Kick-off: micro FPV racing quadcopter, 100 mm class

Club pilots want a small camera quadcopter that they can race indoors and in a garden, flying by live picture. We'll sell it ready-built, without receiver, cell or propellers. We plan 5,000 a year and want parts and labour under 35 US dollars each.

What it must work with:
- 100 mm between diagonally opposite motor axes, as the racing class asks.
- The pilot's four 65 mm propellers, which have a 1 mm press bore and need a 5 mm seat.
- One 3.7 V lithium polymer cell of 550 mAh, 45 x 25 x 8 mm and 16 g. Its two-pole plug has a 2.0 mm pitch and takes 1 mm pins. It must change without tools.
- The pilot's own three-wire receiver.
- A USB Micro-B cable for settings, with nothing taken apart.

Targets:
- At most 45 g as delivered, and 65 g ready to fly.
- Full thrust at least twice the flying weight.
- At least 4 minutes of mixed flying on a cell.
- A usable live picture at 50 m in the open, within the licence-free 25 mW at 5.8 GHz.
- It flies again after a 2 m fall onto grass. Pilots will hit gates and posts every session.
- Dry air from 0 to 40 °C, including minutes of waiting on the start line with the video on and no airflow.
- A pilot with a screwdriver and a soldering iron can replace a motor.

We are a small maker of radio-controlled models. In house we have printing, laser cutting, CNC routing and milling, lathes, presses, rubber and plastics moulding, and electronics assembly. The usual trade suppliers sell us motors, radio and camera modules, cable, connectors, sheet in metals, plastics and composites, foam and fasteners.

Please start with the weight and thrust budget, since everything else hangs on it.

**Design reasoning**

**Thrust from a 65 mm disc**

At the 65 g limit, twice the weight is 130 g of thrust, or 0.32 N a motor. A 65 mm disc has 3,320 mm² of area, so the air passes through it at √(0.32 / (2 × 1.2 × 0.00332)) = 6.3 m/s and the ideal power is 2.0 W. A propeller this small turns a little over half its shaft power into that, so I need about 3.7 W. At 23,000 rpm this is 1.54 mN m.

Brushless motors would do it, but each needs a three-phase controller, and four of those work against the 35 dollar aim. A coreless brushed motor needs one transistor and a diode. The stock 8520 size, 8.5 mm across and 20 mm long, runs at 48,000 rpm unloaded on 3.7 V. That means 0.74 mN m per ampere, so 1.54 mN m takes 2.1 A against a rated 2.5 A. The propeller presses straight on the 1 mm shaft. The bearing stands 0.3 mm out of the can, so 5 mm of shaft would leave a seat of only 4.7 mm. I order the motor with 5.8 mm outside the can. Pressed on until it is flush with the shaft's end, a 5 mm hub then turns 0.5 mm clear of the bearing. Two sintered bushes carry the shaft and a polyester washer takes the lift. Four motors weigh 4 × 5.1 = 20.4 g, over half the craft.

**Keeping motors out of the picture**

With the arms in a plus, the front motor would stand on the nose line, 50 mm from the centre and straight ahead of the lens. I choose a square X. Neighbouring motors are 70.7 mm apart, so the propellers pass with 5.7 mm between them. The lens ends 28 mm ahead of the centre. From there the motor rings begin 67° off the axis, outside a 120° lens. The front propeller discs do cross the upper part of the picture. If test flights show that this spoils it, the camera must move forward.

**A frame that is mostly arms**

A one-piece moulding is the first alternative. Glass-filled nylon has about a twelfth of aluminium's stiffness, so an arm as stiff as 1 mm of aluminium would be 2.3 mm thick and slightly heavier, and it needs a mould. Two flat plates routed from sheet need none.

For the sheet I weigh carbon laminate against 7075-T6. At 1 mm, laminate would save about 3.5 g on the two plates, and it springs back after a crash. Aluminium sheet costs much less and is easier on cutters, so the price aim decides for 1 mm of 7075-T6, black anodised, in the top plate. In the bottom plate the price would be paid in crashes. The arm narrows to 6.5 mm. Clear of the screw hole, its worst place is about 23 mm from the centre, where it is 7.9 mm wide. In 1 mm of aluminium, full thrust would give 0.32 × 27 / (7.9 × 1² / 6) = 6.6 MPa there, which is nothing. By the same sum that arm would yield near 25 N. With a screw hole close behind, I would expect the first permanent set from about 18 N at the motor, and gates are hit every session.

So the bottom plate is carbon laminate, dearer and 1.5 mm thick, with its fibres along the arms. At about 500 MPa in bending, the arm breaks near 500 × 7.9 × 1.5² / 6 / 27 = 55 N. With the hole I expect about 40 N, an estimate to be tested. The plate weighs 4.8 g, against 5.6 g for 1 mm of aluminium. If crash tests ask for more, it gets thicker and the cups' grooves with it. Carbon conducts and a rough edge would chafe the motor leads, so the routed edges are rounded and sealed with thin epoxy.

Four nylon standoffs, 12 mm tall, join the plates with M2.5 nylon screws, on the diagonals 19 mm from the centre. They leave 21.3 mm between them for a 20 mm wide controller.

Each motor sits in a moulded NBR cup that snaps into an 11 mm hole in the arm. A clamp would add screws, and glue would spoil the motor change. The 8.1 mm bore squeezes the 8.5 mm can. The 6 A starting peak gives 4.4 mN m, or 1.0 N at the can's surface, which friction must hold; that is to be tested. A 1 mm floor stops the motor when a propeller is pressed on, and a 4 mm hole lets the pilot push it out. The leads come up a channel beside the can. A key in the arm's hole backs that channel and sets its direction.

**Cell below, video on top**

The cell hangs under the middle, held by a rubber band hooked behind a T-head on each flank. The heads are undercut by 30°, so an outward pull seats the band deeper. The cell gives that pull, since it is 25 mm wide and the seats are 24 mm apart. The lower screw heads stand 2.1 mm down and the cell overlaps them, so two die-cut foam pads 3 mm thick hold it off. The cell then reaches below the rubber cups, and the craft stands on its cell. Longer feet would add weight and still let a stone pierce it, which can start a fire. It needs a stiff tray that passes landings to the plate, within the 7 g still free by mass and about 4 g by thrust. This need is missed so far. The tray's walls must get past the screw heads and the band to the plate, hold the cell in a sideways knock and still let it out by hand, and how they do so has to be worked out.

The controller, 30 x 20 x 1 mm, lies on 2 mm of foam, which keeps motor vibration from the gyroscope. A 0.25 mm polyester film insulates it from the carbon plate. The USB socket faces the right side, where the frame is open.

The video transmitter could go above the controller. The room there is 8.75 mm and the transmitter on its foam takes 6.55, which leaves 2.2 mm for wires and sockets. The USB socket alone is 2.45 mm tall, and the two boards would heat each other. So the transmitter goes on top of the upper plate, in moving air. On the start line there is none. A linear regulator from 5 to 3.3 V at 0.3 A would waste 0.5 W inside the sleeve, so the board gets a switching converter. The sleeve is polyester heat shrink, good for 125 °C.

The room above the controller goes to the pilot's receiver. Its three-pole socket on the controller is 2.9 mm tall and faces the open left side. With 1 mm of double-sided foam tape under the top plate, 8.75 − 2.9 − 1 = 4.85 mm stay free. A receiver of up to 20 x 13 x 4 mm slides in there from the left, between the standoffs, and is pressed up against the tape. Its aerial comes out on the same side, below the propellers. The tape and a plug with three leads lie in the box.

The camera is a bought module. Its 14 mm tall board spans both plates and stands in a slot below and in two notches above, so the plates take a knock on the lens and its solder joints don't. A drop of glue takes up the 0.4 mm of play.

A bare quarter-wave wire would use the boards and plates as its other half, and its pattern would change with every lead. I use a sleeve dipole on thin coaxial cable. A quarter wave at 5.8 GHz is 300 / 5.8 / 4 = 12.9 mm, so the turned brass sleeve is 13 mm long. The tail of the cable tie that closes round the rear of the top plate is the mast. It leans back 30°.

**Wires that get pulled**

Each motor's twisted pair wraps round its arm before it reaches lands on top of the controller, so a snag pulls on the arm. The battery lead is tied to a tongue of the controller and through the bottom plate. At full throttle a full cell gives 10 A. The plug bears 9 A steadily and 15 A in bursts, so long full-throttle runs would exceed its steady rating. After 5 s above 9 A the controller eases the throttle back to that. About 0.6 A of it feeds the electronics, which leaves (9 − 0.6) / 4 = 2.1 A a motor, enough for the 130 g. A 12 A fuse at the lead's inner end guards against a short on the controller. If only the pilot could disarm when a propeller is blocked, its motor could burn first at 6 A. So a 10 milliohm resistor in each motor's return lets the controller measure its current. A turning motor takes less than half of what it would take blocked at the same throttle. One that takes over 70% of that for 0.3 s is cut off until the pilot arms again. By then 22 W have warmed its 0.65 g of copper by about 27 °C. Both settings are to be tested.

**Building and mending**

Cups, standoffs, pads, band and motors go on the bottom plate first, then film, foam and controller. The motor leads are soldered from above while the stack is open. Transmitter, antenna and camera are fitted to the top plate on the bench. That plate goes on with four screws, and one plug joins the two halves. To change a motor, the pilot pulls that plug and the receiver's, takes out the four screws, breaks the camera's drop of glue as the top plate lifts, unsolders two leads, unwinds them from the arm and pushes the motor out.

**Check against the brief**

- 100 mm diagonal and 65 mm propellers: met, with 2 × 50 = 100 mm and 70.7 − 65 = 5.7 mm between discs.
- 5 mm propeller seat: met, since 5.8 mm of shaft less 0.3 mm of bearing and 0.5 mm of clearance leaves 5 mm.
- Cell and its plug: they fit, with 1 mm pins at 2.0 mm pitch, and the cell changes by hand. Whether both hold with the tray is to be checked. Full throttle on a fresh cell passes the plug's steady rating by 1 A, so its heating is to be tested at the 9 A limit.
- USB from outside: open. The middle of the socket's mouth is 4.5 mm above the bottom plate, but the battery band crosses below it and takes 1 mm of that, and a standard plug's body can need 4.25. The socket must move 1.5 mm outward, so that the body stays clear of the band.
- Receiver: met for one of up to 20 x 13 x 4 mm, with its socket on the controller and its place under the top plate. Its range from there is to be tested.
- Mass: about 38 g delivered and 57 g flying as drawn, by estimate. The tray and the current measurement have 7 g between them by this limit and about 4 g by thrust, so they are to be weighed.
- Thrust: about 130 g, 2.3 times the flying weight as drawn, but only 130 / 64 = 2.0 times if those 7 g are used up. It takes 2.1 × 3.7 / 6 + 3.7 × 23 / 48 = 3.1 V at the motor, and with 9 × 0.09 = 0.8 V lost on the way, 3.9 V in the cell. At 3.7 V I get about 123 g, too little for 64 g, so the additions must stay within about 4 g. To be tested at the final weight.
- Flying time: 4 minutes from 550 mAh allows a mean of 8.2 A, and a hover takes about 4 A. To be tested.
- Picture at 50 m on 25 mW: to be tested. Where the limit counts EIRP, as in Europe, the dipole's gain of 1.64 makes 41 mW of the module's 25, so the module must be held to 15 mW.
- 2 m fall onto grass: missed so far, since the craft lands on its bare cell. With the tray it is to be tested. The fall brings 0.057 × 9.81 × 2 = 1.1 J. On hard ground or a gate, aluminium arms would bend. The carbon arms spring back but can snap, so they need the same test there.
- 40 °C without airflow: I estimate the transmitter near 80 °C, to be tested. Its supplier must state the module's limit; if that is passed, a heat-conducting pad must replace the foam.
- 0 °C: to be tested, above all for what the cold cell still gives.
- Motor change with screwdriver and iron: missed so far, since the camera then needs a fresh drop of glue. A rubber strip in its slot must take up the play instead.
- 35 dollars at 5,000 a year: not costed, nor is the machine time worked out. Brushed motors of a stock size, a routed aluminium top plate, die-cut foam and bought camera and radio modules serve it. The carbon bottom plate, the cell's tray, the motors' longer shafts and their current measurement work against it.

**Open points**

- Fire: the cell holds up the release, since the model that follows has no tray. The cut-off of a blocked motor and the plug's heating must pass their tests first, too.
- Brief: so must the carbon arms in crashes, the receiver's range, the thrust, the flying time, the picture, the radiated power and the craft at 0 and 40 °C. The USB socket's move and the camera's rubber strip are still to be drawn. Cost and machine time are to be worked out before release.

design.py (build123d, millimetres) builds the pieces and their assembly, and ends with product, the parts list, where each made piece names the folder of its shop programs. Its other words: bodies: what moves as one, the first standing still; joins: how the copies of a body hold; joints: a tree, each at 0 in the pose drawn; flexible: thin and springy; cables: drawn only; order: each copy with the way it comes from, and how far; show: about six seconds of the product at work; in_place: wound, tied or threaded where it sits; yearly: how many are made in a year; spec: the ratings, loads, sizes and flows of such a product; drives: what moves each axis; tools: tool points with their payload; balances: it walks, flies, swims or balances. Part 1 of 2:

FILE: design.py
"""Micro FPV racing quadcopter, 100 mm, plug-and-play. +x is the nose, -y the USB side.

It stands as it leaves the maker: the pilot presses four 65 mm propellers on the bare shafts, plugs in a receiver under the top plate and slips one cell under the band.
"""
import math

from build123d import *


# ---- Frame
WHEELBASE = 100
MOTOR_R = WHEELBASE / 2
ARMS = {"rear right": -135, "front right": -45, "front left": 45, "rear left": 135}
PLATE_T, ROOF_T = 1.5, 1  # carbon below, aluminium on top
PLATE_Z = 3.8
DECK_Z = PLATE_Z + PLATE_T
RING_D, RING_HOLE = 14.3, 11
WAIST_AT, WAIST_W, ROOT_R, FLANK_R = 33, 6.5, 70, 16
NOSE_X, NOSE_R = 22.7, 15  # the tail has the nose's arc
CORNER_R = 1
KEY_W, KEY_R = 4.8, 6.2  # clocks each holder and backs its lead channel
NOTCH_X, NOTCH_Y, NOTCH_W = 3.6, 12, 1.6  # the seats of the battery band
HOOK_W, HOOK_Y, HOOK_RAKE, HOOK_R = 11, 14.8, 30, 0.5  # the T-head of each side tab is undercut, so a pull seats the band deeper
BAND_D = 1
CELL_PAD_X, CELL_PAD_L, CELL_PAD_W, CELL_PAD_T = 10, 8, 16, 3  # they keep the cell off the screw heads
POST_R, POST_H, POST_AF = 19, 12, 5
SCREW_D, SCREW_L, SCREW_HOLE, SCREW_PITCH = 2.5, 6, 2.7, 0.45
HEAD_D, HEAD_H = 5, 2.1
TOP_Z = DECK_Z + POST_H
ROOF_Z = TOP_Z + ROOF_T
LOBE_W, TOP_WAIST, TOP_FLANK_R = 5.6, 11.3, 30
BOW_X, BOW_R, BOW_ANGLE, BOW_W, BOW_BAR_X = 22.5, 5, 49, 2.6, 12.3
SPINE_W, WINDOW_L, RAIL_W = 7, 18.6, 3.4
FORK_X, FORK_W, FORK_TIP, FORK_R, FORK_CENTRE = 13, 10.4, 20.4, 11, 11.5

# ---- Motor holder
HOLDER_H, HOLDER_BORE, HOLDER_LEAD_IN = 8, 8.1, 0.4
DOME_D, DOME_TOP_D, DOME_R = 14, 9.8, 3.6
SKIRT_D, SKIRT_R, FOOT_D, LIP_H = 13.2, 6, 8.2, 0.6
FLOOR_T, PUSH_HOLE = 1, 4  # the motor stops on the floor and is pushed out through the hole
CHANNEL_W, CHANNEL_R, CHANNEL_CORNER = 2.8, 5.25, 0.4  # the leads stay free with the motor turned 7 degrees either way

# ---- 8520 coreless motor, heights from the foot of the can
MOTOR_Z = FLOOR_T
CAN_D, CAN_H, CAN_WALL, CAN_EDGE = 8.5, 20, 0.4, 0.6
VENT_D, VENT_PCD = 1.1, 5.9
COLLAR_D, COLLAR_H = 3.3, 1.6
TUBE_D, TUBE_Z = 2.5, 5.2
BUSH_D, BUSH_H, BUSH_PROUD, BUSH_PLAY = 2, 1.6, 0.3, 0.04
MAGNET_D, MAGNET_H = 6, 12.4
CUP_D, CUP_BORE, CUP_Z, CUP_H = 7.3, 6.4, 4, 14.4
DISC_H, HUB_D, HUB_Z = 0.9, 1.6, 1.8
COMMUTATOR_D, COMMUTATOR_BARS = 2, 5
WASHER_D, WASHER_T = 2.2, 0.2
SHAFT_D, SHAFT_Z, SHAFT_OUT = 1, 1, 5.8  # past the bearing and 0.5 of clearance, a 5 mm seat for a 65 mm propeller with a 1 mm press bore
CAP_D, CAP_H = 8, 1.5
BRUSH_POST, BRUSH_Z, BRUSH_H, BRUSH_T = 2.6, 2.2, 0.8, 0.06
BRUSH_PRESS = 0.1  # the commutator bends each leaf aside by this much
BRUSH_X = COMMUTATOR_D / 2 - BRUSH_PRESS
LEAD_D, LEAD_Z, LEAD_SLOT = 0.8, 0.55, 1.9

# ---- Flight controller, drawn about the frame's centre
TAPE_T = 2
FILM_T = 0.25  # insulates the plate under the whole board
FC_X, FC_L, FC_W, FC_T, BOARD_CORNER = -1.5, 30, 20, 1, 1
FC_REAR, FC_FRONT = FC_X - FC_L / 2, FC_X + FC_L / 2
FC_Z = DECK_Z + FILM_T + TAPE_T
FC_TOP = FC_Z + FC_T
FC_PAD_L, FC_PAD_W = 9, 19  # the foam is a cross that reaches all four edges of the board, between the parts on its underside
STRIP_Y, STRIP_W, HEEL_X = -3, 5, -13  # its long strip, which widens under the battery joints
TONGUE_X, TONGUE_Y, TONGUE_W = -19.8, -5, 3.4  # the battery lead is tied down on this tongue of board, foam and film
LEAD_TIE_X, TIE_HOLE, CUT_R = -18.3, 2.2, 0.5
MOTOR_PADS = {  # lands on top: plus, then switched minus
    "rear right": [(-9.4, -6.6), (-9.4, -8.5)], "front right": [(11.9, -6.2), (11.9, -8.1)],
    "front left": [(11.9, 6.2), (11.9, 8.1)], "rear left": [(-8.3, 6.5), (-8.3, 8.4)]}
BATTERY_PADS, BATTERY_HOLE = [(-14.6, -3.8), (-14.6, -6.6)], 1.2  # plus and minus
SOCKET_X, VIDEO_SOCKET_Y = -15.8, 0.2  # mouth of the video supply socket, which faces the open rear
RECEIVER_SOCKET_Y = 9.4  # mouth of the receiver's socket, which faces the open left side
USB_X, USB_Y = -2, -7.3
USB_W, USB_H, USB_L, USB_BACK, USB_SHEET = 7.5, 2.45, 5, 1.65, 0.3  # USB Micro-B: mouth 6.9 x 1.85

# ---- JST SH side-entry sockets and their plugs, 1 mm pitch; a socket stands on z = 0, with its mouth at x = 0
SH_PITCH, SH_DEPTH, SH_H, SH_WALL = 1, 4.25, 2.9, 0.5
SH_NOSE, SH_HEAD, SH_HEAD_H, SH_KEY, SH_LEAD_IN = 3, 2, 2.8, (0.3, 0.6), 0.2
SH_GRIP = 0.02

# ---- Video transmitter
VTX_X, VTX_L, VTX_W, VTX_T = 1, 24, 12, 0.8
VTX_PAD_L, VTX_PAD_W = 20, 7
SHRINK_T, SHRINK_GRIP = 0.15, 0.04
MODULE_W, MODULE_T = 10, 0.8  # narrower than its carrier, whose lands stand out beside it for the solder
SHIELD_H, SHIELD_L, SHIELD_W = 0.8, 22, 8
MODULE_PITCH, MODULE_PADS, CASTELLATION_D = 1.5, 15, 0.6
MODULE_Z = ROOF_Z + TAPE_T + SHRINK_T
VTX_Z = MODULE_Z + SHIELD_H + MODULE_T
VTX_TOP = VTX_Z + VTX_T
VTX_PARTS_H = 1.85
SLEEVE_REAR, SLEEVE_FRONT = (-17.4, 8, 3, 1.9), (14.4, 7, 2.6, 2.7)  # mouth: x from the board's centre, width, height, centre over the floor of the sleeve
VTX_POWER_PADS = [(-10.6, -3.6), (-10.6, -2)]
VTX_ANTENNA_PAD = (-9.6, 0.4)
VTX_CAMERA_PADS = [(5.6, -2.2), (5.6, 0.2), (5.6, 2.6)]  # supply, ground, video

# ---- Camera module; its pieces have the optical axis as z
CAM_X, CAM_W, CAM_H, CAM_T = 16.3, 12, 14, 1.2
SLOT_PLAY = 0.4  # the board's edges stand in a slot of the bottom plate and in the fork, which take a knock on the lens
SENSOR_SIDE, SENSOR_H, CAM_SOCKET_UP = 6, 0.9, 2.2
MOUNT_SIDE, MOUNT_H, MOUNT_WALL, MOUNT_EDGE = 12, 3.1, 1.1, 0.3
CAM_Z = TOP_Z - MOUNT_SIDE / 2
BOSS_D, BOSS_H = 8.7, 2.6
LENS_THREAD, LENS_PITCH = 7, 0.35  # M7 x 0.35 board lens
LENS_D, LENS_HEAD, LENS_FACE, LENS_BACK = 10, 3.4, 10.4, 2.6
GLASS_D = 8.4

# ---- Antenna; its pieces have the whip's axis as z, from the foot of the binding
ANTENNA_FOOT, ANTENNA_LEAN = (-26, 0, ROOF_Z + 9.5), 30
COAX_D, BRAID_D, CORE_D, WHIP_L = 1.13, 0.9, 0.7, 40.5
DIPOLE_Z, DIPOLE_L, DIPOLE_D, DIPOLE_BORE, DIPOLE_HOLE = 15, 13, 4.5, 3.6, 1  # a quarter wave at 5.8 GHz
DIPOLE_DEPTH, DIPOLE_FLAT = 10.5, 0.85
DIPOLE_SHOULDER = DIPOLE_L - math.sqrt((DIPOLE_D / 2) ** 2 - DIPOLE_FLAT ** 2)
BINDING_L, COVER_FROM, COVER_TO, COVER_NECK = 14.4, 10.5, 35, 2.6
CUFF_X, CUFF_D = -0.5, 2.8  # the cover's lower end, shrunk over the binding
TIE_W, TIE_T, TIE_HEAD, TIE_HEAD_H, TIE_TAIL = 1.8, 0.8, 3.6, 2.8, 14
TIE_X, TIE_HEAD_Z = -24, ROOF_Z + 0.2

# ---- Battery lead: two-pole wire-to-wire plug, 2.0 mm pitch
PLUG_AT, PLUG_RISE, PLUG_PITCH = (-56, -2.2, DECK_Z + 6.5), 14, 2
PLUG_PIN = 1  # solid round pins, as in a BT2.0 plug
PLUG_BACK, PLUG_SHROUD = (5, 5.2, 3.4), (6, 6.8, 4.6)  # length, width, height
BATTERY_WIRE_D, VIDEO_WIRE_D = 1.7, 0.8

UP = (Align.CENTER, Align.CENTER, Align.MIN)


def corners_near(sketch, points):
    return [sketch.vertices().sort_by_distance((*p, 0))[0] for p in points]


def four(x, y):
    return [(sx * x, sy * y) for sx in (1, -1) for sy in (1, -1)]


def key_outline():
    """The holder's groove and the arm's hole, with the key toward the frame's centre (-x)."""
    with BuildSketch() as sketch:
        Circle(RING_HOLE / 2)
        RectangleRounded(KEY_R, KEY_W, 0.8, align=(Align.MAX, Align.CENTER))
    return sketch.sketch


def arm_outline():
    ring, waist = RING_D / 2, WAIST_W / 2
    neck_r = ((MOTOR_R - WAIST_AT) ** 2 + waist ** 2 - ring ** 2) / (2 * (ring - waist))
    share = ring / (ring + neck_r)
    touch = (MOTOR_R - (MOTOR_R - WAIST_AT) * share, (waist + neck_r) * share)
    root = (0, waist + ROOT_R - math.sqrt(ROOT_R ** 2 - WAIST_AT ** 2))
    with BuildSketch() as sketch:
        with BuildLine():
            Line((0, 0), root)
            RadiusArc(root, (WAIST_AT, waist), -ROOT_R)
            RadiusArc((WAIST_AT, waist), touch, -neck_r)
            RadiusArc(touch, (MOTOR_R + ring, 0), ring)
            mirror(about=Plane.XZ)
        make_face()
    return sketch.sketch


def bottom_outline():
    arm = arm_outline()
    with BuildSketch() as noses:
        with GridLocations(2 * (NOSE_X - NOSE_R), 0, 2, 1):
            Circle(NOSE_R)
        Rectangle(2 * NOSE_X + 2, 2 * NOTCH_Y, mode=Mode.INTERSECT)
    with BuildSketch() as sketch:
        with PolarLocations(0, 4, 45):
            add(arm)
        fillet(corners_near(sketch, [(0, NOTCH_Y), (0, -NOTCH_Y)]), FLANK_R)
        add(noses.sketch)
        fillet(corners_near(sketch, four(17.5, 11)), 1.5 * CORNER_R)
    return sketch.sketch


def camera_slot():
    """Its round ends clear the corners of the camera's board."""
    with BuildSketch() as sketch:
        with Locations((CAM_X + CAM_T / 2, 0)):
            SlotCenterToCenter(CAM_W - SLOT_PLAY, CAM_T + SLOT_PLAY, rotation=90)
    return sketch.sketch


def band_slots():
    """Each runs in beside a T-head and turns back under it to the band's seat."""
    mouth = (HOOK_W + NOTCH_W) / 2
    knee = NOTCH_Y - (mouth - NOTCH_X) * math.tan(math.radians(HOOK_RAKE))
    with BuildSketch() as sketch:
        with BuildLine():
            FilletPolyline((mouth, HOOK_Y + NOTCH_W), (mouth, knee), (NOTCH_X, NOTCH_Y), radius=NOTCH_W / 2 + HOOK_R)
            offset(amount=NOTCH_W / 2)
        make_face()
        mirror(about=Plane.YZ)
        mirror(about=Plane.XZ)
    return sketch.sketch


def make_bottom_plate():
    outline, hole, slot, slots = bottom_outline(), key_outline(), camera_slot(), band_slots()
    with BuildPart() as plate:
        with BuildSketch() as sketch:
            add(outline)
            Rectangle(HOOK_W + NOTCH_W, 2 * HOOK_Y)
            add([slots, slot], mode=Mode.SUBTRACT)
            fillet(corners_near(sketch, four(HOOK_W / 2, HOOK_Y) + four(HOOK_W / 2 + NOTCH_W, HOOK_Y)), HOOK_R)
            with PolarLocations(MOTOR_R, 4, 45):
                add(hole, mode=Mode.SUBTRACT)
            with PolarLocations(POST_R, 4, 45):
                Circle(SCREW_HOLE / 2, mode=Mode.SUBTRACT)
            with Locations((LEAD_TIE_X, TONGUE_Y)), GridLocations(0, TONGUE_W + TIE_T, 1, 2):
                Circle(TIE_HOLE / 2, mode=Mode.SUBTRACT)
        extrude(amount=PLATE_T)
    return plate.part


def bow_outline(radius):
    """The pointed rear of the top plate, with this radius at its tip."""
    half = math.radians(BOW_ANGLE)
    apex = BOW_R - BOW_X - radius / math.sin(half)
    base = (-BOW_BAR_X - apex) * math.tan(half)
    with BuildSketch() as sketch:
        Polygon((apex, 0), (-BOW_BAR_X, -base), (-BOW_BAR_X, base), align=None)
        fillet(sketch.vertices().sort_by(Axis.X)[0], radius)
    return sketch.sketch


TOP_FLANKS = [(0, side * (TOP_WAIST + TOP_FLANK_R)) for side in (1, -1)]


def top_outline():
    post, bow = POST_R / math.sqrt(2), bow_outline(BOW_R)
    with BuildSketch() as sketch:
        Rectangle(2 * post, 2 * post)
        with Locations(TOP_FLANKS):
            Circle(TOP_FLANK_R, mode=Mode.SUBTRACT)
        add(bow)
        with Locations((FORK_CENTRE, 0)):
            Circle(FORK_R)
        for turn in (45, -45):
            SlotCenterToCenter(2 * POST_R, LOBE_W, rotation=turn)
        # Out and back in rounds the inside corners
        offset(amount=2 * CORNER_R)
        offset(amount=-2 * CORNER_R)
        # The fork reaches over the camera's top corners and lets its plug through
        with Locations((FORK_X, 0)):
            RectangleRounded(FORK_TIP, FORK_W, 1.5 * CORNER_R, align=(Align.MIN, Align.CENTER), mode=Mode.SUBTRACT)
        fillet(corners_near(sketch, [(FORK_TIP, FORK_W / 2), (FORK_TIP, -FORK_W / 2)]), CORNER_R)
    return sketch.sketch


def make_top_plate():
    outline, inside, notches = top_outline(), bow_outline(BOW_R - BOW_W), camera_slot()
    with BuildSketch() as windows:
        Rectangle(WINDOW_L, 2 * TOP_WAIST)
        Rectangle(WINDOW_L, SPINE_W, mode=Mode.SUBTRACT)
        with Locations(TOP_FLANKS):
            Circle(TOP_FLANK_R + RAIL_W, mode=Mode.SUBTRACT)
        fillet(windows.vertices(), 1.5 * CORNER_R)
    with BuildSketch() as eye:
        add(inside)
        fillet(eye.vertices().group_by(Axis.X)[-1], CORNER_R)
    with BuildPart() as plate:
        with BuildSketch():
            add(outline)
            add([windows.sketch, eye.sketch, notches], mode=Mode.SUBTRACT)
            with PolarLocations(POST_R, 4, 45):
                Circle(SCREW_HOLE / 2, mode=Mode.SUBTRACT)
        extrude(amount=ROOF_T)
    return plate.part


def motor_pocket():
    """The bore with its lead-in, and the channel in which the leads come up beside the can."""
    bore = HOLDER_BORE / 2
    with BuildPart() as pocket:
        with BuildSketch(Plane.XY.offset(FLOOR_T)):
            Circle(bore)
            RectangleRounded(CHANNEL_R, CHANNEL_W, CHANNEL_CORNER, align=(Align.MAX, Align.CENTER))
        extrude(amount=HOLDER_H - FLOOR_T)
        with Locations((0, 0, HOLDER_H - HOLDER_LEAD_IN)):
            Cone(bore, bore + HOLDER_LEAD_IN, HOLDER_LEAD_IN, align=UP)
    return pocket.part


def make_motor_holder():
    """A domed rubber cup: its groove snaps into the arm, its bore grips the can, its skirt is the foot."""
    groove, pocket = key_outline(), motor_pocket()
    with BuildPart() as holder:
        with BuildSketch(Plane.XZ):
            with BuildLine():
                Polyline((FOOT_D / 2, 0), (PUSH_HOLE / 2, 0), (PUSH_HOLE / 2, HOLDER_H), (DOME_TOP_D / 2, HOLDER_H))
                RadiusArc((DOME_TOP_D / 2, HOLDER_H), (DOME_D / 2, DECK_Z), DOME_R)
                Polyline((DOME_D / 2, DECK_Z), (RING_HOLE / 2, DECK_Z), (RING_HOLE / 2, PLATE_Z), (SKIRT_D / 2, PLATE_Z), (SKIRT_D / 2, PLATE_Z - LIP_H))
                RadiusArc((SKIRT_D / 2, PLATE_Z - LIP_H), (FOOT_D / 2, 0), SKIRT_R)
            make_face()
        revolve(axis=Axis.Z)
        # The key runs down to the foot as a rib over the leads
        with BuildSketch():
            add(groove)
            with Locations((-FOOT_D / 2 + 0.6, 0)):
                Rectangle(KEY_R, KEY_W, align=(Align.MAX, Align.CENTER), mode=Mode.INTERSECT)
        extrude(amount=DECK_Z)
        with BuildSketch(Plane.XZ):
            Polygon((-KEY_R, 0), (1.2 * FLOOR_T - KEY_R, 0), (-KEY_R, 1.2 * FLOOR_T), align=None)
        extrude(amount=KEY_W, both=True, mode=Mode.SUBTRACT)
        add(pocket, mode=Mode.SUBTRACT)
    return holder.part


def make_standoff():
    with BuildPart() as post:
        with BuildSketch():
            RegularPolygon(POST_AF / 2, 6, major_radius=False)
            Circle(SCREW_D / 2, mode=Mode.SUBTRACT)
        extrude(amount=POST_H)
    return post.part


def make_screw():
    with BuildPart() as screw:
        with BuildSketch(Plane.XZ):
            with BuildLine():
                Polyline((0, HEAD_H), (0, -SCREW_L), (SCREW_D / 2 - 0.3, -SCREW_L), (SCREW_D / 2, 0.3 - SCREW_L), (SCREW_D / 2, 0), (HEAD_D / 2, 0), (HEAD_D / 2, 0.9))
                RadiusArc((HEAD_D / 2, 0.9), (1.2, HEAD_H), -1.5)
                Line((1.2, HEAD_H), (0, HEAD_H))
            make_face()
        revolve(axis=Axis.Z)
        for across in (Plane.XZ, Plane.YZ):
            with BuildSketch(across):
                Polygon((-1.5, HEAD_H), (-0.5, 0.6), (0.5, 0.6), (1.5, HEAD_H), align=None)
            extrude(amount=0.3, both=True, mode=Mode.SUBTRACT)
    return screw.part


def make_battery_band():
    """Hooked behind the T-heads of both side tabs."""
    # Two strands under the plate take the cell
    low, high = PLATE_Z - BAND_D / 2, DECK_Z + BAND_D / 2
    with BuildPart() as band:
        with BuildLine() as path:
            FilletPolyline((NOTCH_X, 0, low), (NOTCH_X, NOTCH_Y, low), (NOTCH_X, NOTCH_Y, high), (-NOTCH_X, NOTCH_Y, high),
                           (-NOTCH_X, NOTCH_Y, low), (-NOTCH_X, 0, low), radius=0.7)
        with BuildSketch(Plane((NOTCH_X, 0, low), z_dir=(0, 1, 0))):
            Circle(BAND_D / 2)
        sweep(path=path.line)
        mirror(about=Plane.XZ)
    return band.part


def ring(outer, bore, z, height):
    with BuildPart() as part:
        with BuildSketch(Plane.XY.offset(z)):
            Circle(outer / 2)
            Circle(bore / 2, mode=Mode.SUBTRACT)
        extrude(amount=height)
    return part.part


def make_motor_can():
    with BuildPart() as can:
        Cylinder(CAN_D / 2, CAN_H, align=UP)
        fillet(can.edges().sort_by(Axis.Z)[-1], CAN_EDGE)
        Cylinder(CAN_D / 2 - CAN_WALL, CAN_H - CAN_WALL, align=UP, mode=Mode.SUBTRACT)
        Cylinder(CAP_D / 2, CAP_H, align=UP, mode=Mode.SUBTRACT)
        with Locations((0, 0, CAN_H - COLLAR_H)):
            Cylinder(COLLAR_D / 2, COLLAR_H, align=UP)
        with Locations((0, 0, CAN_H)):
            Hole(TUBE_D / 2, COLLAR_H)
            with PolarLocations(VENT_PCD / 2, 4, 35):
                Hole(VENT_D / 2, 2 * CAN_WALL)
        Box(CAN_D, LEAD_SLOT, CAP_H, align=(Align.MAX, Align.CENTER, Align.MIN), mode=Mode.SUBTRACT)
    return can.part


def make_bearing_tube():
    return ring(TUBE_D, BUSH_D, TUBE_Z, CAN_H + BUSH_PROUD - TUBE_Z)


def make_motor_bush():
    return ring(BUSH_D, SHAFT_D + BUSH_PLAY, 0, BUSH_H)


def make_motor_magnet():
    return ring(MAGNET_D, TUBE_D, TUBE_Z, MAGNET_H)


def make_cup_winding():
    return ring(CUP_D, CUP_BORE, CUP_Z, CUP_H)


def make_thrust_washer():
    return ring(WASHER_D, SHAFT_D, CUP_Z + DISC_H, WASHER_T)


def make_motor_shaft():
    with BuildPart() as shaft:
        with Locations((0, 0, SHAFT_Z)):
            Cylinder(SHAFT_D / 2, CAN_H + SHAFT_OUT - SHAFT_Z, align=UP)
        chamfer(shaft.edges().filter_by(GeomType.CIRCLE), 0.15)
    return shaft.part


def make_rotor_disc():
    with BuildPart() as disc:
        with Locations((0, 0, CUP_Z)):
            Cylinder(CUP_BORE / 2, DISC_H, align=UP)
        with Locations((0, 0, HUB_Z)):
            Cylinder(HUB_D / 2, CUP_Z - HUB_Z, align=UP)
        Cylinder(SHAFT_D / 2, CAN_H, align=UP, mode=Mode.SUBTRACT)
    return disc.part


def make_commutator():
    """Five bars, each with a riser out to the winding."""
    # The bars and their insulating sleeve are one solid
    with BuildPart() as bars:
        add(ring(COMMUTATOR_D, HUB_D, HUB_Z, CUP_Z - HUB_Z))
        with BuildSketch(Plane.XY.offset(CUP_Z)):
            with PolarLocations(HUB_D / 2 + 0.05, COMMUTATOR_BARS):
                Rectangle((CUP_D - HUB_D) / 2 - 0.2, 0.5, align=(Align.MIN, Align.CENTER))
        extrude(amount=-0.15)
        with BuildSketch(Plane.XY.offset(HUB_Z)):
            with PolarLocations(COMMUTATOR_D / 2, COMMUTATOR_BARS, 180 / COMMUTATOR_BARS):
                Rectangle(0.2, 0.1)
        extrude(amount=CUP_Z - HUB_Z, mode=Mode.SUBTRACT)
    return bars.part


def make_end_cap():
    """It closes the can, takes the shaft's end thrust, carries the brushes and lets the leads out sideways."""
    with BuildPart() as cap:
        Cylinder(CAP_D / 2, CAP_H, align=UP)
        with Locations((0, 0, SHAFT_Z)):
            Cylinder(COMMUTATOR_D / 2 + 0.3, CAP_H, align=UP, mode=Mode.SUBTRACT)
        with BuildSketch(Plane.XY.offset(CAP_H)):
            with PolarLocations(0, 2):
                with Locations((BRUSH_X + BRUSH_T + 0.45, BRUSH_POST)):
                    Rectangle(0.9, 1.2)
        extrude(amount=BRUSH_Z + BRUSH_H + 0.2 - CAP_H)
        with Locations((-COMMUTATOR_D / 2 - 0.6, 0, 0)):
            Box(CAP_D / 2, LEAD_SLOT, CAP_H - 0.3, align=(Align.MAX, Align.CENTER, Align.MIN), mode=Mode.SUBTRACT)
    return cap.part


def make_motor_brush():
    # Its tail, which runs through the end cap to the motor's lead, is left out
    with BuildPart() as brush:
        with Locations((BRUSH_X, BRUSH_POST + 0.6, BRUSH_Z)):
            Box(BRUSH_T, BRUSH_POST + 1.6, BRUSH_H, align=(Align.MIN, Align.MAX, Align.MIN))
    return brush.part


def oblong(length, width):
    return [(x * length / 2, y * width / 2, CORNER_R) for x, y in ((-1, -1), (1, -1), (1, 1), (-1, 1))]


def tongue(root):
    """The tongue's corners, anticlockwise from its root on the left side."""
    left, right = TONGUE_Y + TONGUE_W / 2, TONGUE_Y - TONGUE_W / 2
    return [(root, left, CUT_R), (TONGUE_X, left, CUT_R), (TONGUE_X, right, CUT_R), (root, right, CUT_R)]


def controller_corners():
    side = FC_W / 2
    return [*tongue(FC_REAR), *[(x, y, BOARD_CORNER) for x, y in ((FC_REAR, -side), (FC_FRONT, -side), (FC_FRONT, side), (FC_REAR, side))]]


def controller_pad_corners():
    inset, bar, side = (FC_W - FC_PAD_W) / 2, FC_PAD_L / 2, FC_PAD_W / 2
    rear, front, left, right = FC_REAR + inset, FC_FRONT - inset, STRIP_Y + STRIP_W / 2, STRIP_Y - STRIP_W / 2
    heel = BATTERY_PADS[1][1] - BATTERY_HOLE - inset
    return [*tongue(rear), *[(x, y, CUT_R) for x, y in (
        (rear, heel), (HEEL_X, heel), (HEEL_X, right), (-bar, right), (-bar, -side), (bar, -side), (bar, right), (front, right),
        (front, left), (bar, left), (bar, side), (-bar, side), (-bar, left), (rear, left))]]


def flat(corners, thickness):
    """A sheet with these corners: x, y and radius."""
    with BuildPart() as sheet:
        with BuildSketch() as sketch:
            Polygon(*[(x, y) for x, y, _ in corners], align=None)
            for x, y, radius in corners:
                fillet(corners_near(sketch, [(x, y)]), radius)
        extrude(amount=thickness)
    return sheet.part


def make_insulator():
    return flat(controller_corners(), FILM_T)


def make_controller_pad():
    return flat(controller_pad_corners(), TAPE_T)


def make_transmitter_pad():
    return flat(oblong(VTX_PAD_L, VTX_PAD_W), TAPE_T)


def make_cell_pad():
    return flat(oblong(CELL_PAD_L, CELL_PAD_W), CELL_PAD_T)


def make_controller_board():
    with BuildPart() as board:
        add(flat(controller_corners(), FC_T))
        with BuildSketch():
            with Locations(BATTERY_PADS):
                Circle(BATTERY_HOLE / 2)
        extrude(amount=FC_T, mode=Mode.SUBTRACT)
    return board.part


def make_lead_tie():
    """Closed round the battery lead and the board's tongue, through the bottom plate; its tail is cut off."""
    height = FC_TOP + BATTERY_WIRE_D - PLATE_Z
    with BuildPart() as tie:
        with BuildSketch(Plane.YZ):
            for wall, mode in ((TIE_T, Mode.ADD), (0, Mode.SUBTRACT)):
                with Locations((0, height / 2)):
                    RectangleRounded(TONGUE_W + 2 * wall, height + 2 * wall, 0.2 + wall, mode=mode)
        extrude(amount=TIE_W / 2, both=True)
        with BuildSketch(Plane.XY.offset(height)):
            with Locations((0, -(TONGUE_W + TIE_T) / 2)):
                RectangleRounded(TIE_HEAD, TIE_HEAD, 0.7)
        extrude(amount=TIE_HEAD_H)
    return tie.part


def sh_nose(poles, grip=0):
    """The section of a plug's nose. Its two ribs lie off the middle, so it goes in one way only."""
    width, (rib, rib_h) = (poles + 1) * SH_PITCH, SH_KEY
    with BuildSketch(Plane.YZ) as sketch:
        with Locations((0, SH_WALL)):
            Rectangle(width, SH_H - 2 * SH_WALL, align=(Align.CENTER, Align.MIN))
            Rectangle(width + 2 * rib, rib_h, align=(Align.CENTER, Align.MIN))
        if grip:
            offset(amount=grip, kind=Kind.INTERSECTION)
    return sketch.sketch


def sh_socket(poles):
    # Housing and contacts are one solid
    nose = sh_nose(poles)
    with BuildPart() as socket:
        Box(SH_DEPTH, (poles + 1) * SH_PITCH + 2 * SH_WALL, SH_H, align=(Align.MIN, Align.CENTER, Align.MIN))
        extrude(nose, amount=SH_NOSE, dir=(1, 0, 0), mode=Mode.SUBTRACT)
    return socket.part


def sh_plug(poles):
    nose = sh_nose(poles, SH_GRIP)
    with BuildPart() as plug:
        extrude(nose, amount=SH_NOSE, dir=(1, 0, 0))
        chamfer(plug.faces().sort_by(Axis.X)[-1].edges(), SH_LEAD_IN)
        with Locations((0, 0, SH_H / 2)):
            Box(SH_HEAD, (poles + 1) * SH_PITCH + 2 * SH_WALL, SH_HEAD_H, align=(Align.MAX, Align.CENTER, Align.CENTER))
        with BuildSketch(Plane.YZ.offset(-SH_HEAD)):
            with Locations((0, SH_H / 2)), GridLocations(SH_PITCH, 0, poles, 1):
                Rectangle(VIDEO_WIRE_D + 0.05, 1.2)
        extrude(amount=SH_HEAD / 2, mode=Mode.SUBTRACT)
    return plug.part


def make_video_socket():
    return sh_socket(2)


def make_video_plug():
    return sh_plug(2)


def make_receiver_socket():
    return sh_socket(3)


def make_camera_socket():
    return sh_socket(3)


def make_camera_plug():
    return sh_plug(3)


def usb_section(y, grow):
    """The Micro-B shell's section at y, grown outward from its mouth."""
    w, low, high = USB_W / 2 - USB_SHEET + grow, USB_SHEET - grow, USB_H - USB_SHEET + grow
    knee, toe = 1.05 - 0.4 * grow, 2.7 + 0.4 * grow
    with BuildSketch(Plane.XZ.offset(-y)) as sketch:
        Polygon((-toe, low), (toe, low), (w, knee), (w, high), (-w, high), (-w, knee), align=None)
    return sketch.sketch


def make_usb_socket():
    mouth = USB_BACK - USB_L
    with BuildPart() as socket:
        extrude(usb_section(USB_BACK, USB_SHEET), amount=USB_L, dir=(0, -1, 0))
        loft([usb_section(mouth, USB_SHEET), usb_section(mouth - 0.5, USB_SHEET + 0.3)])
        loft([usb_section(mouth, 0), usb_section(mouth - 0.5, 0.35)], mode=Mode.SUBTRACT)
        extrude(usb_section(mouth, 0), amount=3.5, dir=(0, 1, 0), mode=Mode.SUBTRACT)
        with Locations((0, mouth + 0.8, 1.3)):
            Box(5, 2.7, 0.6, align=(Align.CENTER, Align.MIN, Align.MIN))
        # Latch windows
        with Locations((-2.3, mouth + 1.9, USB_H), (2.3, mouth + 1.9, USB_H)):
            Box(0.7, 1, 2 * USB_SHEET, mode=Mode.SUBTRACT)
        # Notches where the shell is crimped on the insert
        with Locations((-2.3, USB_BACK, USB_H), (2.3, USB_BACK, USB_H)):
            Box(1, 1.2, 2 * USB_SHEET, mode=Mode.SUBTRACT)
    return socket.part


def make_transmitter_board():
    with BuildPart() as board:
        with BuildSketch():
            RectangleRounded(VTX_L, VTX_W, BOARD_CORNER / 2)
        extrude(amount=VTX_T)
    return board.part


def make_radio_module():
    """Shield downward, with castellated pads along both long edges."""
    with BuildPart() as module:
        Box(SHIELD_L, SHIELD_W, SHIELD_H, align=UP)
        with BuildSketch(Plane.XY.offset(SHIELD_H)):
            Rectangle(VTX_L, MODULE_W)
            with GridLocations(MODULE_PITCH, MODULE_W, MODULE_PADS, 2):
                Circle(CASTELLATION_D / 2, mode=Mode.SUBTRACT)
        extrude(amount=MODULE_T)
    return module.part


def make_transmitter_sleeve():
    """As shrunk: snug on the boards, drawn in at both mouths."""
    width, height = VTX_W - 2 * SHRINK_GRIP, VTX_TOP + VTX_PARTS_H - MODULE_Z
    stations = [SLEEVE_REAR, (-VTX_L / 2 - 2.6, *SLEEVE_REAR[1:]), (-VTX_L / 2 - 0.1, width, height, height / 2),
                (VTX_L / 2 + 0.1, width, height, height / 2), SLEEVE_FRONT]
    with BuildPart() as sleeve:
        for wall, mode in ((SHRINK_T, Mode.ADD), (0, Mode.SUBTRACT)):
            for x, w, h, z in stations:
                with BuildSketch(Plane.YZ.offset(x)):
                    with Locations((0, z)):
                        RectangleRounded(w + 2 * wall, h + 2 * wall, 0.8 + wall)
            loft(ruled=True, mode=mode)
    return sleeve.part


def make_camera_board():
    """The module's board, with the image sensor on its front."""
    with BuildPart() as board:
        with BuildSketch():
            RectangleRounded(CAM_W, CAM_H, BOARD_CORNER / 2)
        extrude(amount=CAM_T)
        with Locations((0, 0, CAM_T)):
            Box(SENSOR_SIDE, SENSOR_SIDE, SENSOR_H, align=UP)
    return board.part


def make_lens_holder():
    """A light-tight box over the sensor, with the lens's thread in its boss."""
    with BuildPart() as holder:
        with BuildSketch():
            RectangleRounded(MOUNT_SIDE, MOUNT_SIDE, MOUNT_EDGE)
        extrude(amount=MOUNT_H)
        chamfer(holder.faces().sort_by(Axis.Z)[-1].edges(), MOUNT_EDGE / 2)
        with Locations((0, 0, MOUNT_H)):
            Cylinder(BOSS_D / 2, BOSS_H, align=UP)
        Box(MOUNT_SIDE - 2 * MOUNT_WALL, MOUNT_SIDE - 2 * MOUNT_WALL, MOUNT_H - MOUNT_WALL, align=UP, mode=Mode.SUBTRACT)
        Cylinder(LENS_THREAD / 2, MOUNT_H + BOSS_H, align=UP, mode=Mode.SUBTRACT)
    return holder.part


def make_lens():
    neck = LENS_FACE - LENS_HEAD
    with BuildPart() as lens:
        with BuildSketch(Plane.XZ):
            Polygon((0, LENS_BACK), (LENS_THREAD / 2 - 0.3, LENS_BACK), (LENS_THREAD / 2, LENS_BACK + 0.3), (LENS_THREAD / 2, neck - 0.4),
                    (LENS_D / 2 - 0.3, neck), (LENS_D / 2, neck + 0.3), (LENS_D / 2, LENS_FACE - 0.3), (LENS_D / 2 - 0.3, LENS_FACE),
                    (GLASS_D / 2, LENS_FACE), (GLASS_D / 2, LENS_FACE - 1), (0, LENS_FACE - 1), align=None)
        revolve(axis=Axis.Z)
    return lens.part


def make_lens_glass():
    with BuildPart() as glass:
        with BuildSketch(Plane.XZ):
            with BuildLine():
                Polyline((0, LENS_FACE + 0.3), (0, LENS_FACE - 1), (GLASS_D / 2, LENS_FACE - 1), (GLASS_D / 2, LENS_FACE - 0.3), (GLASS_D / 2 - 1, LENS_FACE - 0.3))
                TangentArc((0, LENS_FACE + 0.3), (GLASS_D / 2 - 1, LENS_FACE - 0.3), tangent=(1, 0))
            make_face()
        revolve(axis=Axis.Z)
    return glass.part


def make_antenna_whip():
    """The straight end of the coaxial cable, in its jacket."""
    with BuildPart() as whip:
        Cylinder(COAX_D / 2, DIPOLE_Z + DIPOLE_DEPTH, align=UP)
    return whip.part


def make_antenna_tip():
    """The bared braid, which is soldered into the sleeve, and the core beyond it as the radiator."""
    # Braid, insulation and core are one solid
    with BuildPart() as tip:
        with Locations((0, 0, DIPOLE_Z + DIPOLE_DEPTH)):
            Cylinder(BRAID_D / 2, DIPOLE_L - DIPOLE_DEPTH, align=UP)
            Cylinder(CORE_D / 2, WHIP_L - DIPOLE_Z - DIPOLE_DEPTH, align=UP)
    return tip.part


def make_antenna_sleeve():
    r, bore, hole = DIPOLE_D / 2, DIPOLE_BORE / 2, DIPOLE_HOLE / 2
    with BuildPart() as sleeve:
        with BuildSketch(Plane.XZ):
            with BuildLine():
                Polyline((DIPOLE_FLAT, DIPOLE_L), (hole, DIPOLE_L), (hole, DIPOLE_DEPTH + (bore - hole) / math.tan(math.radians(59))),
                         (bore, DIPOLE_DEPTH), (bore, 0), (r, 0), (r, DIPOLE_SHOULDER))
                RadiusArc((r, DIPOLE_SHOULDER), (DIPOLE_FLAT, DIPOLE_L), -r)
            make_face()
        revolve(axis=Axis.Z)
    return sleeve.part


def make_antenna_cover():
    """Clear heat shrink over the top of the binding, the sleeve and the foot of the radiator."""
    r, neck, top = DIPOLE_D / 2 - SHRINK_GRIP, COVER_NECK / 2, DIPOLE_Z + DIPOLE_L
    inside = [(r - 0.3, DIPOLE_Z - 0.5), (r, DIPOLE_Z), (r, top - 1.6), (r - 0.5, top - 0.5), (neck, top + 0.4), (neck, COVER_TO)]
    with BuildPart() as cover:
        with BuildSketch(Plane.XZ):
            Polygon(*inside, *[(x + SHRINK_T, z) for x, z in reversed(inside)], align=None)
        revolve(axis=Axis.Z)
        for wall, mode in ((SHRINK_T, Mode.ADD), (0, Mode.SUBTRACT)):
            for x, radius, z in ((CUFF_X, CUFF_D / 2, COVER_FROM), (CUFF_X, CUFF_D / 2, DIPOLE_Z - 1.2), (0, *inside[0])):
                with BuildSketch(Plane.XY.offset(z)):
                    with Locations((x, 0)):
                        Circle(radius + wall)
            loft(ruled=True, mode=mode)
    return cover.part


def make_antenna_binding():
    """Black lined heat shrink round the coaxial cable and the tie's tail."""
    with BuildSketch() as skin:
        with BuildLine():
            Polyline((0, COAX_D / 2), (-COAX_D / 2, TIE_W / 2), (-COAX_D / 2 - TIE_T, TIE_W / 2), (-COAX_D / 2 - TIE_T, 0))
            RadiusArc((0, COAX_D / 2), (COAX_D / 2, 0), COAX_D / 2)
            mirror(about=Plane.XZ)
        make_face()
    with BuildPart() as binding:
        with BuildSketch():
            offset(skin.sketch, SHRINK_T)
            Circle(COAX_D / 2 - SHRINK_GRIP / 4, mode=Mode.SUBTRACT)
            with Locations((-COAX_D / 2 - TIE_T / 2, 0)):
                Rectangle(TIE_T, TIE_W - 2 * SHRINK_GRIP, mode=Mode.SUBTRACT)
            Rectangle(COAX_D, 0.3, align=(Align.MAX, Align.CENTER), mode=Mode.SUBTRACT)
        extrude(amount=BINDING_L)
    return binding.part


ANTENNA = Location(ANTENNA_FOOT, (0, -ANTENNA_LEAN, 0))


def on_antenna(x, z):
    return (ANTENNA * Pos(x, 0, z)).position


def make_cable_tie():
    """Closed round the top plate's bow; its tail is the antenna's mast."""
    half, tail = TIE_T / 2, -COAX_D / 2 - TIE_T / 2
    inner = BOW_W - BOW_X + half + 0.2
    over, under = ROOF_Z + half, TOP_Z - half
    with BuildPart() as tie:
        with BuildLine() as strap:
            FilletPolyline((TIE_X + 1, 0, over), (inner, 0, over), (inner, 0, under), (TIE_X, 0, under), (TIE_X, 0, TIE_HEAD_Z + TIE_HEAD_H + 0.8),
                           on_antenna(tail, -0.8), on_antenna(tail, TIE_TAIL), radius=0.6)
        with BuildSketch(Plane.YZ.offset(TIE_X + 1)):
            with Locations((0, over)):
                Rectangle(TIE_W, TIE_T)
        sweep(path=strap.line)
        with BuildSketch(Plane.XY.offset(TIE_HEAD_Z)):
            with Locations((TIE_X, 0)):
                RectangleRounded(TIE_HEAD, TIE_HEAD, 0.7)
        extrude(amount=TIE_HEAD_H)
    return tie.part


def make_battery_plug():
    """The wires enter at x = 0, and the cell's plug goes into the keyed shroud at -x."""
    back, shroud = PLUG_BACK[0], PLUG_SHROUD[0]
    ends = (Align.MAX, Align.CENTER, Align.CENTER)
    with BuildPart() as plug:
        Box(*PLUG_BACK, align=ends)
        with Locations((-back, 0, 0)):
            Box(*PLUG_SHROUD, align=ends)
        chamfer(plug.edges().filter_by(Axis.X), 0.3)
        with BuildSketch(Plane.YZ.offset(-back - shroud)):
            Rectangle(PLUG_BACK[1] + 0.2, PLUG_BACK[2] - 0.2)
            with Locations((0, PLUG_BACK[2] / 2)):
                Rectangle(1.2, 2)
            with GridLocations(PLUG_PITCH, 0, 2, 1):
                Circle(PLUG_PIN / 2, mode=Mode.SUBTRACT)
        extrude(amount=shroud - 1, mode=Mode.SUBTRACT)
        with BuildSketch(Plane.YZ):
            with GridLocations(PLUG_PITCH, 0, 2, 1):
                Rectangle(BATTERY_WIRE_D + 0.05, 2.2)
        extrude(amount=-2, mode=Mode.SUBTRACT)
    return plug.part


# ---- Places
def on_arm(arm, along, across=0, z=0):
    return Rot(0, 0, ARMS[arm]) * Pos(along, across, z)


MOTORS = [on_arm(arm, MOTOR_R, z=MOTOR_Z) for arm in ARMS]
CAMERA = Plane((CAM_X, 0, CAM_Z), x_dir=(0, 1, 0), z_dir=(1, 0, 0)).location
OPTICS = CAMERA * Pos(0, 0, CAM_T)
VIDEO_SOCKET = Pos(SOCKET_X, VIDEO_SOCKET_Y, FC_TOP)
RECEIVER_SOCKET = Pos(0, RECEIVER_SOCKET_Y, FC_TOP) * Rot(0, 0, -90)
CAMERA_SOCKET = Plane((CAM_X, 0, CAM_Z + CAM_SOCKET_UP), x_dir=(0, 0, -1), z_dir=(-1, 0, 0)).location
PLUG = Location(PLUG_AT, (0, PLUG_RISE, 0))


# ---- Wiring
def wire(d, colour, points):
    """A cable on the frame through these points."""
    points = [Vector(p) for p in points]
    path = Edge.make_spline(points)
    return {"d": d, "finish": f"{colour} plastic",
            "through": [["frame", [round(c, 2) for c in p], [round(c, 3) for c in path.tangent_at(p)]] for p in points]}


def over(level, *points):
    return [(x, y, level + z) for x, y, z in points]


def twisted(centre, start, radius, half_turns, plain=0):
    """Points, a millimetre apart, of one strand that begins on the side start of a centre line and after a plain length winds round it."""
    path, side, points = Edge.make_spline([Vector(p) for p in centre]), Vector(start), []
    count = round(path.length)
    for k in range(count + 1):
        way = path.tangent_at(k / count)
        side = (side - way * side.dot(way)).normalized()
        turn = math.pi * half_turns * max(k - plain, 0) / (count - plain)
        points.append(path.position_at(k / count) + (side * math.cos(turn) + way.cross(side) * math.sin(turn)) * radius)
    return points


def motor_leads(arm, colours, over_at, up_at, half_turns, home):
    """From the end cap up the holder's channel and along the arm; over its edge at over_at, under it, up again at up_at, and by the points home to the board."""
    outer_edge = 1 if arm in ("front right", "rear left") else -1
    at = lambda along, across, z: on_arm(arm, along, outer_edge * across, z).position
    channel, middle = MOTOR_R - (CAN_D / 2 + CHANNEL_R) / 2, PLATE_Z + PLATE_T / 2
    bend = PLATE_T / 2 + LEAD_D + 0.1

    def round_edge(along, side, angles, lead):
        """Points on a half turn round one edge of the arm, each lead further in."""
        steps = [(along - lead * (k - 2), math.radians(a)) for k, a in enumerate(angles)]
        return [at(u, side * (WAIST_W / 2 + (WAIST_AT - u) ** 2 / (2 * ROOT_R) - 0.35 + bend * math.cos(a)), middle + bend * math.sin(a)) for u, a in steps]

    centre = [at(channel - 1.5, 0, HOLDER_H + 0.9), at(channel - 3, 0.2, HOLDER_H), at(channel - 4.4, 0.7, middle + bend + 0.8),
              at((channel - 4.4 + over_at + 1.4) / 2, 1.9, middle + bend + 0.1),
              *round_edge(over_at, 1, (90, 45, 0, -45, -90), 0.7), *round_edge(up_at, -1, (-90, -45, 0, 45), 0.5), *over(DECK_Z, *home)]
    strands = [twisted(centre, at(0, sign, 0), LEAD_D / 2 + 0.02, half_turns, plain=2) for sign in (1, -1)]
    leads = []
    for sign, colour, strand, (x, y) in zip((1, -1), colours, strands, MOTOR_PADS[arm]):
        off, z = sign * (LEAD_D / 2 + 0.02), MOTOR_Z + LEAD_Z
        start = [at(MOTOR_R - 1.8, off, z), at(channel + 1.3, off, z), at(channel + 0.25, off, z + 0.6), at(channel, off, z + 1.8),
                 at(channel, off, DECK_Z), at(channel, off, HOLDER_H - 1), at(channel - 0.4, off, HOLDER_H + 0.4)]
        leads.append(wire(LEAD_D, colour, [*start, *strand, (x, y, FC_TOP + LEAD_D / 2)]))
    return leads


def battery_leads():
    """From their holes side by side along the tongue and under its tie, then free to the plug."""
    leads = []
    for sign, colour, (x, y), spread in zip((1, -1), ("red", "black"), BATTERY_PADS, (1.1, 1.4)):
        z, end = FC_TOP + BATTERY_WIRE_D / 2, lambda deep: (PLUG * Pos(-deep, sign * PLUG_PITCH / 2, 0)).position
        tied = TONGUE_Y + sign * BATTERY_WIRE_D / 2
        leads.append(wire(BATTERY_WIRE_D, colour, [(x, y, z), (LEAD_TIE_X + TIE_W / 2, tied, z), (LEAD_TIE_X - TIE_W / 2, tied, z), (-25, -4 + sign * spread, z + 0.4),
                                                   (-34, -2.8 + sign * spread, z + 0.4), (-45, PLUG_AT[1] + sign * spread, z + 0.7), end(0), end(1.2)]))
    return leads


def into_plug(socket, across):
    """The last points of a wire that ends in the plug of this socket."""
    return [(socket * Pos(deep - SH_HEAD, across, SH_H / 2)).position for deep in (-0.4, 0.6)]


def video_power_leads():
    """Out of the sleeve's rear mouth, down through the eye of the bow, and in a loop to the plug at the controller's rear edge."""
    leads, lie = [], VTX_TOP + VIDEO_WIRE_D / 2
    centre = [*over(ROOF_Z, (-13.6, -2.3, 4.7), (-15.6, -2, 4.1), (-17.6, -1.3, 2.3), (-17.8, -0.1, 0.4)),
              *over(FC_TOP, (-17.3, 2.4, 8.2), (-19.6, 5.6, 5), (-21, 4.2, 1.8), (-20.5, 1.7, 1.3), (-19, 0.5, 1.4))]
    for colour, sign, (x, y) in zip(("red", "black"), (-1, 1), VTX_POWER_PADS):
        strand = twisted(centre, (0, sign, 0), SH_PITCH / 2, 0.7)
        leads.append(wire(VIDEO_WIRE_D, colour, [(VTX_X + x, y, lie), (-11.4, y + 0.2, lie), *strand, *into_plug(VIDEO_SOCKET, sign * SH_PITCH / 2)]))
    return leads


def camera_leads():
    """Out of the sleeve's front mouth, twisted into a loop, and down through the fork to the plug on the back of the camera."""
    leads, lie = [], VTX_TOP + VIDEO_WIRE_D / 2
    centre = over(ROOF_Z, (15.4, 0, 4.9), (17.4, 0, 4.7), (18.6, 0, 3.1), (17.4, 0, 1.6), (15.6, 0, 0.9), (14.9, 0, -0.5))
    for colour, start, (x, y), pole in zip(("red", "black", "yellow"), (210, 90, -30), VTX_CAMERA_PADS, (1, 0, -1)):
        strand = twisted(centre, (0, math.cos(math.radians(start)), math.sin(math.radians(start))), 0.62 * VIDEO_WIRE_D, 2)
        leads.append(wire(VIDEO_WIRE_D, colour, [(VTX_X + x, y, lie), (VTX_X + x + 3, y * 0.8, lie + 0.3), (VTX_X + x + 6.2, y * 0.4, lie + 0.2), *strand,
                                                 *into_plug(CAMERA_SOCKET, pole * SH_PITCH)]))
    return leads


def antenna_lead():
    x, y = VTX_ANTENNA_PAD
    lie = VTX_TOP + COAX_D / 2
    return wire(COAX_D, "black", [(VTX_X + x, y, lie), (-11.2, y, lie), *over(ROOF_Z, (-14, y, 4.5), (-16.6, y, 4), (-20, y / 2, 4.2), (-23, 0, 6.2)),
                                  on_antenna(0, -1), on_antenna(0, 0)])

if __name__ == "__main__":
    holder, standoff, screw = make_motor_holder(), make_standoff(), make_screw()
    can, tube, bush, magnet, cap, brush = make_motor_can(), make_bearing_tube(), make_motor_bush(), make_motor_magnet(), make_end_cap(), make_motor_brush()
    shaft, disc, winding, commutator, washer = make_motor_shaft(), make_rotor_disc(), make_cup_winding(), make_commutator(), make_thrust_washer()
    assembly = Compound(children=[
        Pos(0, 0, PLATE_Z) * make_bottom_plate(),  # Bottom plate-1
        Pos(0, 0, TOP_Z) * make_top_plate(),  # Top plate-1
        *[on_arm(arm, MOTOR_R) * holder for arm in ARMS],  # Motor holder
        *[on_arm(arm, POST_R, z=DECK_Z) * standoff for arm in ARMS],  # Standoff
        *[on_arm(arm, POST_R, z=PLATE_Z) * Rot(180, 0, 0) * screw for arm in ARMS],  # Screw
        *[on_arm(arm, POST_R, z=ROOF_Z) * Rot(0, 0, 25) * screw for arm in ARMS],  # Screw
        *[Pos(x, 0, PLATE_Z - CELL_PAD_T) * make_cell_pad() for x in (CELL_PAD_X, -CELL_PAD_X)],  # Cell pad
        Pos(0, 0, 0) * make_battery_band(),  # Battery band-1
        *[place * can for place in MOTORS],  # Motor can
        *[place * tube for place in MOTORS],  # Bearing tube
        *[place * Pos(0, 0, z) * bush for place in MOTORS for z in (TUBE_Z, CAN_H + BUSH_PROUD - BUSH_H)],  # Motor bush
        *[place * magnet for place in MOTORS],  # Motor magnet
        *[place * cap for place in MOTORS],  # Motor end cap
        *[place * Rot(0, 0, turn) * brush for place in MOTORS for turn in (0, 180)],  # Motor brush
        *[place * shaft for place in MOTORS],  # Motor shaft
        *[place * disc for place in MOTORS],  # Rotor disc
        *[place * winding for place in MOTORS],  # Cup winding
        *[place * commutator for place in MOTORS],  # Commutator
        *[place * washer for place in MOTORS],  # Thrust washer
        Pos(0, 0, DECK_Z) * make_insulator(),  # Insulator-1
        Pos(0, 0, DECK_Z + FILM_T) * make_controller_pad(),  # Controller pad-1
        Pos(0, 0, FC_Z) * make_controller_board(),  # Controller board-1
        Pos(USB_X, USB_Y, FC_TOP) * make_usb_socket(),  # USB socket-1
        VIDEO_SOCKET * make_video_socket(),  # Video socket-1
        VIDEO_SOCKET * make_video_plug(),  # Video plug-1
        RECEIVER_SOCKET * make_receiver_socket(),  # Receiver socket-1
        Pos(LEAD_TIE_X, TONGUE_Y, PLATE_Z) * make_lead_tie(),  # Lead tie-1
        CAMERA * make_camera_board(),  # Camera board-1
        CAMERA_SOCKET * make_camera_socket(),  # Camera socket-1
        CAMERA_SOCKET * make_camera_plug(),  # Camera plug-1
        OPTICS * make_lens_holder(),  # Lens holder-1
        OPTICS * make_lens(),  # Lens barrel-1
        OPTICS * make_lens_glass(),  # Lens glass-1
        Pos(VTX_X, 0, ROOF_Z) * make_transmitter_pad(),  # Transmitter pad-1
        Pos(VTX_X, 0, MODULE_Z) * make_transmitter_sleeve(),  # Transmitter sleeve-1
        Pos(VTX_X, 0, MODULE_Z) * make_radio_module(),  # Radio module-1
        Pos(VTX_X, 0, VTX_Z) * make_transmitter_board(),  # Transmitter board-1
        Pos(0, 0, 0) * make_cable_tie(),  # Cable tie-1
        ANTENNA * make_antenna_whip(),  # Antenna whip-1
        ANTENNA * make_antenna_tip(),  # Antenna tip-1
        ANTENNA * Pos(0, 0, DIPOLE_Z) * make_antenna_sleeve(),  # Antenna sleeve-1
        ANTENNA * make_antenna_cover(),  # Antenna cover-1
        ANTENNA * make_antenna_binding(),  # Antenna binding-1
        PLUG * make_battery_plug(),  # Battery plug-1
    ])

MOTOR = "8520 coreless motor 3.7 V 48000 rpm, 5.8 mm of shaft outside the can"
COAX = "coaxial cable 1.13 mm 50 ohm, stripped"
CAMERA_MODULE = "FPV camera module 600 TVL, 1/4 inch CMOS, 120 degree lens, 5 V 0.4 W"
CAMERA_PARTS = ["Camera board-1", "Camera socket-1", "Lens holder-1", "Lens barrel-1", "Lens glass-1"]
STATOR = ["Motor can", "Bearing tube", "Motor magnet", "Motor end cap"]
ROTOR = ["Motor shaft", "Rotor disc", "Cup winding", "Commutator", "Thrust washer"]
NUMBERS = range(1, len(ARMS) + 1)
WHIP_WAY = on_antenna(0, 1) - on_antenna(0, 0)
TORQUE_PER_AMP = 0.00074  # N m, from 48000 rpm at 3.7 V


def copies(name, numbers=NUMBERS):
    return [f"{name}-{n}" for n in numbers]


def rotor(n):
    return [f"{name}-{n}" for name in ROTOR]


def motor(n):
    pair = (2 * n - 1, 2 * n)
    return [f"{name}-{n}" for name in STATOR] + copies("Motor bush", pair) + copies("Motor brush", pair) + rotor(n)


product = {
    "name": "Micro FPV racing quadcopter, 100 mm",
    "yearly": 5000,
    "pieces": {
        "Bottom plate": {"folder": "bottom_plate", "material": "carbon fibre laminate", "finish": "black plastic"},  # edges rounded and sealed with epoxy
        "Top plate": {"folder": "top_plate", "material": "aluminium 7075-T6", "finish": "black anodised"},
        "Motor holder": {"folder": "motor_holder", "material": "rubber NBR", "finish": "black rubber"},
        "Standoff": {"bought": "nylon hex standoff M2.5 x 12, female", "material": "PA6", "finish": "black plastic", "grams": 0.23,
                     "threads": [{"male": False, "d": SCREW_D, "pitch": SCREW_PITCH, "from": [0, 0, 0], "to": [0, 0, POST_H]}]},
        "Screw": {"bought": "ISO7045 M2.5x6", "material": "PA6", "finish": "black plastic", "grams": 0.07},
        "Cell pad": {"folder": "cell_pad", "material": "foam", "finish": "black foam"},
        "Battery band": {"bought": "rubber band 20 x 1", "material": "rubber", "finish": "black rubber", "grams": 0.06},
        "Motor can": {"bought": MOTOR, "material": "steel DC01", "finish": "nickel", "grams": 1.7},
        "Bearing tube": {"bought": MOTOR, "material": "brass C360", "finish": "brass", "grams": 0.2},
        "Motor bush": {"bought": MOTOR, "material": "sintered bronze", "finish": "bronze", "grams": 0.03},
        "Motor magnet": {"bought": MOTOR, "material": "neodymium", "finish": "grey steel", "grams": 2.15},
        "Motor end cap": {"bought": MOTOR, "material": "PBT-GF30", "finish": "black plastic", "grams": 0.1},
        "Motor brush": {"bought": MOTOR, "material": "phosphor bronze", "finish": "gold", "grams": 0.002, "flexible": True},
        "Motor shaft": {"bought": MOTOR, "material": "stainless steel 420", "finish": "stainless steel", "grams": 0.15},
        "Rotor disc": {"bought": MOTOR, "material": "PBT-GF30", "finish": "white plastic", "grams": 0.05},
        "Cup winding": {"bought": MOTOR, "material": "copper", "finish": "copper", "grams": 0.65},
        "Commutator": {"bought": MOTOR, "material": "copper", "finish": "gold", "grams": 0.03},
        "Thrust washer": {"bought": MOTOR, "material": "PET", "finish": "white plastic", "grams": 0.001},
        "Insulator": {"folder": "insulator", "material": "PET", "finish": "black plastic"},
        "Controller pad": {"folder": "controller_pad", "material": "foam", "finish": "black foam"},
        "Controller board": {"folder": "controller_board", "material": "FR4", "finish": "black plastic"},
        "USB socket": {"bought": "USB Micro-B socket, surface mount", "material": "stainless steel 304", "finish": "nickel", "grams": 0.25},
        "Video socket": {"bought": "JST SM02B-SRSS-TB socket, 1 A", "material": "PA6", "finish": "white plastic", "grams": 0.05},
        "Receiver socket": {"bought": "JST SM03B-SRSS-TB socket, 1 A", "material": "PA6", "finish": "white plastic", "grams": 0.06},
        "Video plug": {"bought": "JST SHR-02V-S plug, 1 A, crimped", "material": "PBT-GF30", "finish": "white plastic", "grams": 0.03},
        "Lead tie": {"bought": "cable tie 1.8 x 71", "material": "PA6", "finish": "black plastic", "grams": 0.07, "flexible": True},
        "Camera board": {"bought": CAMERA_MODULE, "material": "FR4", "finish": "#35513f plastic", "grams": 0.55},
        "Camera socket": {"bought": CAMERA_MODULE, "material": "PA6", "finish": "black plastic", "grams": 0.06},
        "Lens holder": {"bought": CAMERA_MODULE, "material": "ABS", "finish": "black plastic", "grams": 0.27,
                        "threads": [{"male": False, "d": LENS_THREAD, "pitch": LENS_PITCH, "from": [0, 0, MOUNT_H + BOSS_H], "to": [0, 0, MOUNT_H - MOUNT_WALL]}]},
        "Lens barrel": {"bought": CAMERA_MODULE, "material": "PC", "finish": "black plastic", "grams": 0.8,
                        "threads": [{"male": True, "d": LENS_THREAD, "pitch": LENS_PITCH, "from": [0, 0, LENS_FACE - LENS_HEAD - 0.4], "to": [0, 0, LENS_BACK]}]},
        "Lens glass": {"bought": CAMERA_MODULE, "material": "glass", "finish": "clear", "grams": 0.12},  # only the front element is drawn
        "Camera plug": {"bought": "JST SHR-03V plug, 1 A, crimped", "material": "PBT-GF30", "finish": "black plastic", "grams": 0.04},
        "Transmitter pad": {"folder": "transmitter_pad", "material": "foam", "finish": "black foam"},
        "Transmitter sleeve": {"bought": "clear PET heat-shrink tube 12 mm, 125 C", "material": "PET", "finish": "clear", "grams": 0.15, "flexible": True},
        "Radio module": {"bought": "video transmitter module 5.8 GHz 25 mW 3.3 V", "material": "FR4", "finish": "#b9b29c plastic", "grams": 1.1},
        "Transmitter board": {"folder": "transmitter_board", "material": "FR4", "finish": "#5d6682 plastic"},
        "Cable tie": {"bought": "cable tie 1.8 x 71", "material": "PA6", "finish": "black plastic", "grams": 0.1, "flexible": True},
        "Antenna whip": {"bought": COAX, "material": "copper", "finish": "black plastic", "grams": 0.12},
        "Antenna tip": {"bought": COAX, "material": "copper", "finish": "silver", "grams": 0.03},
        "Antenna sleeve": {"folder": "antenna_sleeve", "material": "brass C360", "finish": "nickel"},
        "Antenna cover": {"bought": "clear polyolefin heat-shrink tube 5 mm", "material": "LDPE", "finish": "clear", "grams": 0.05, "flexible": True},
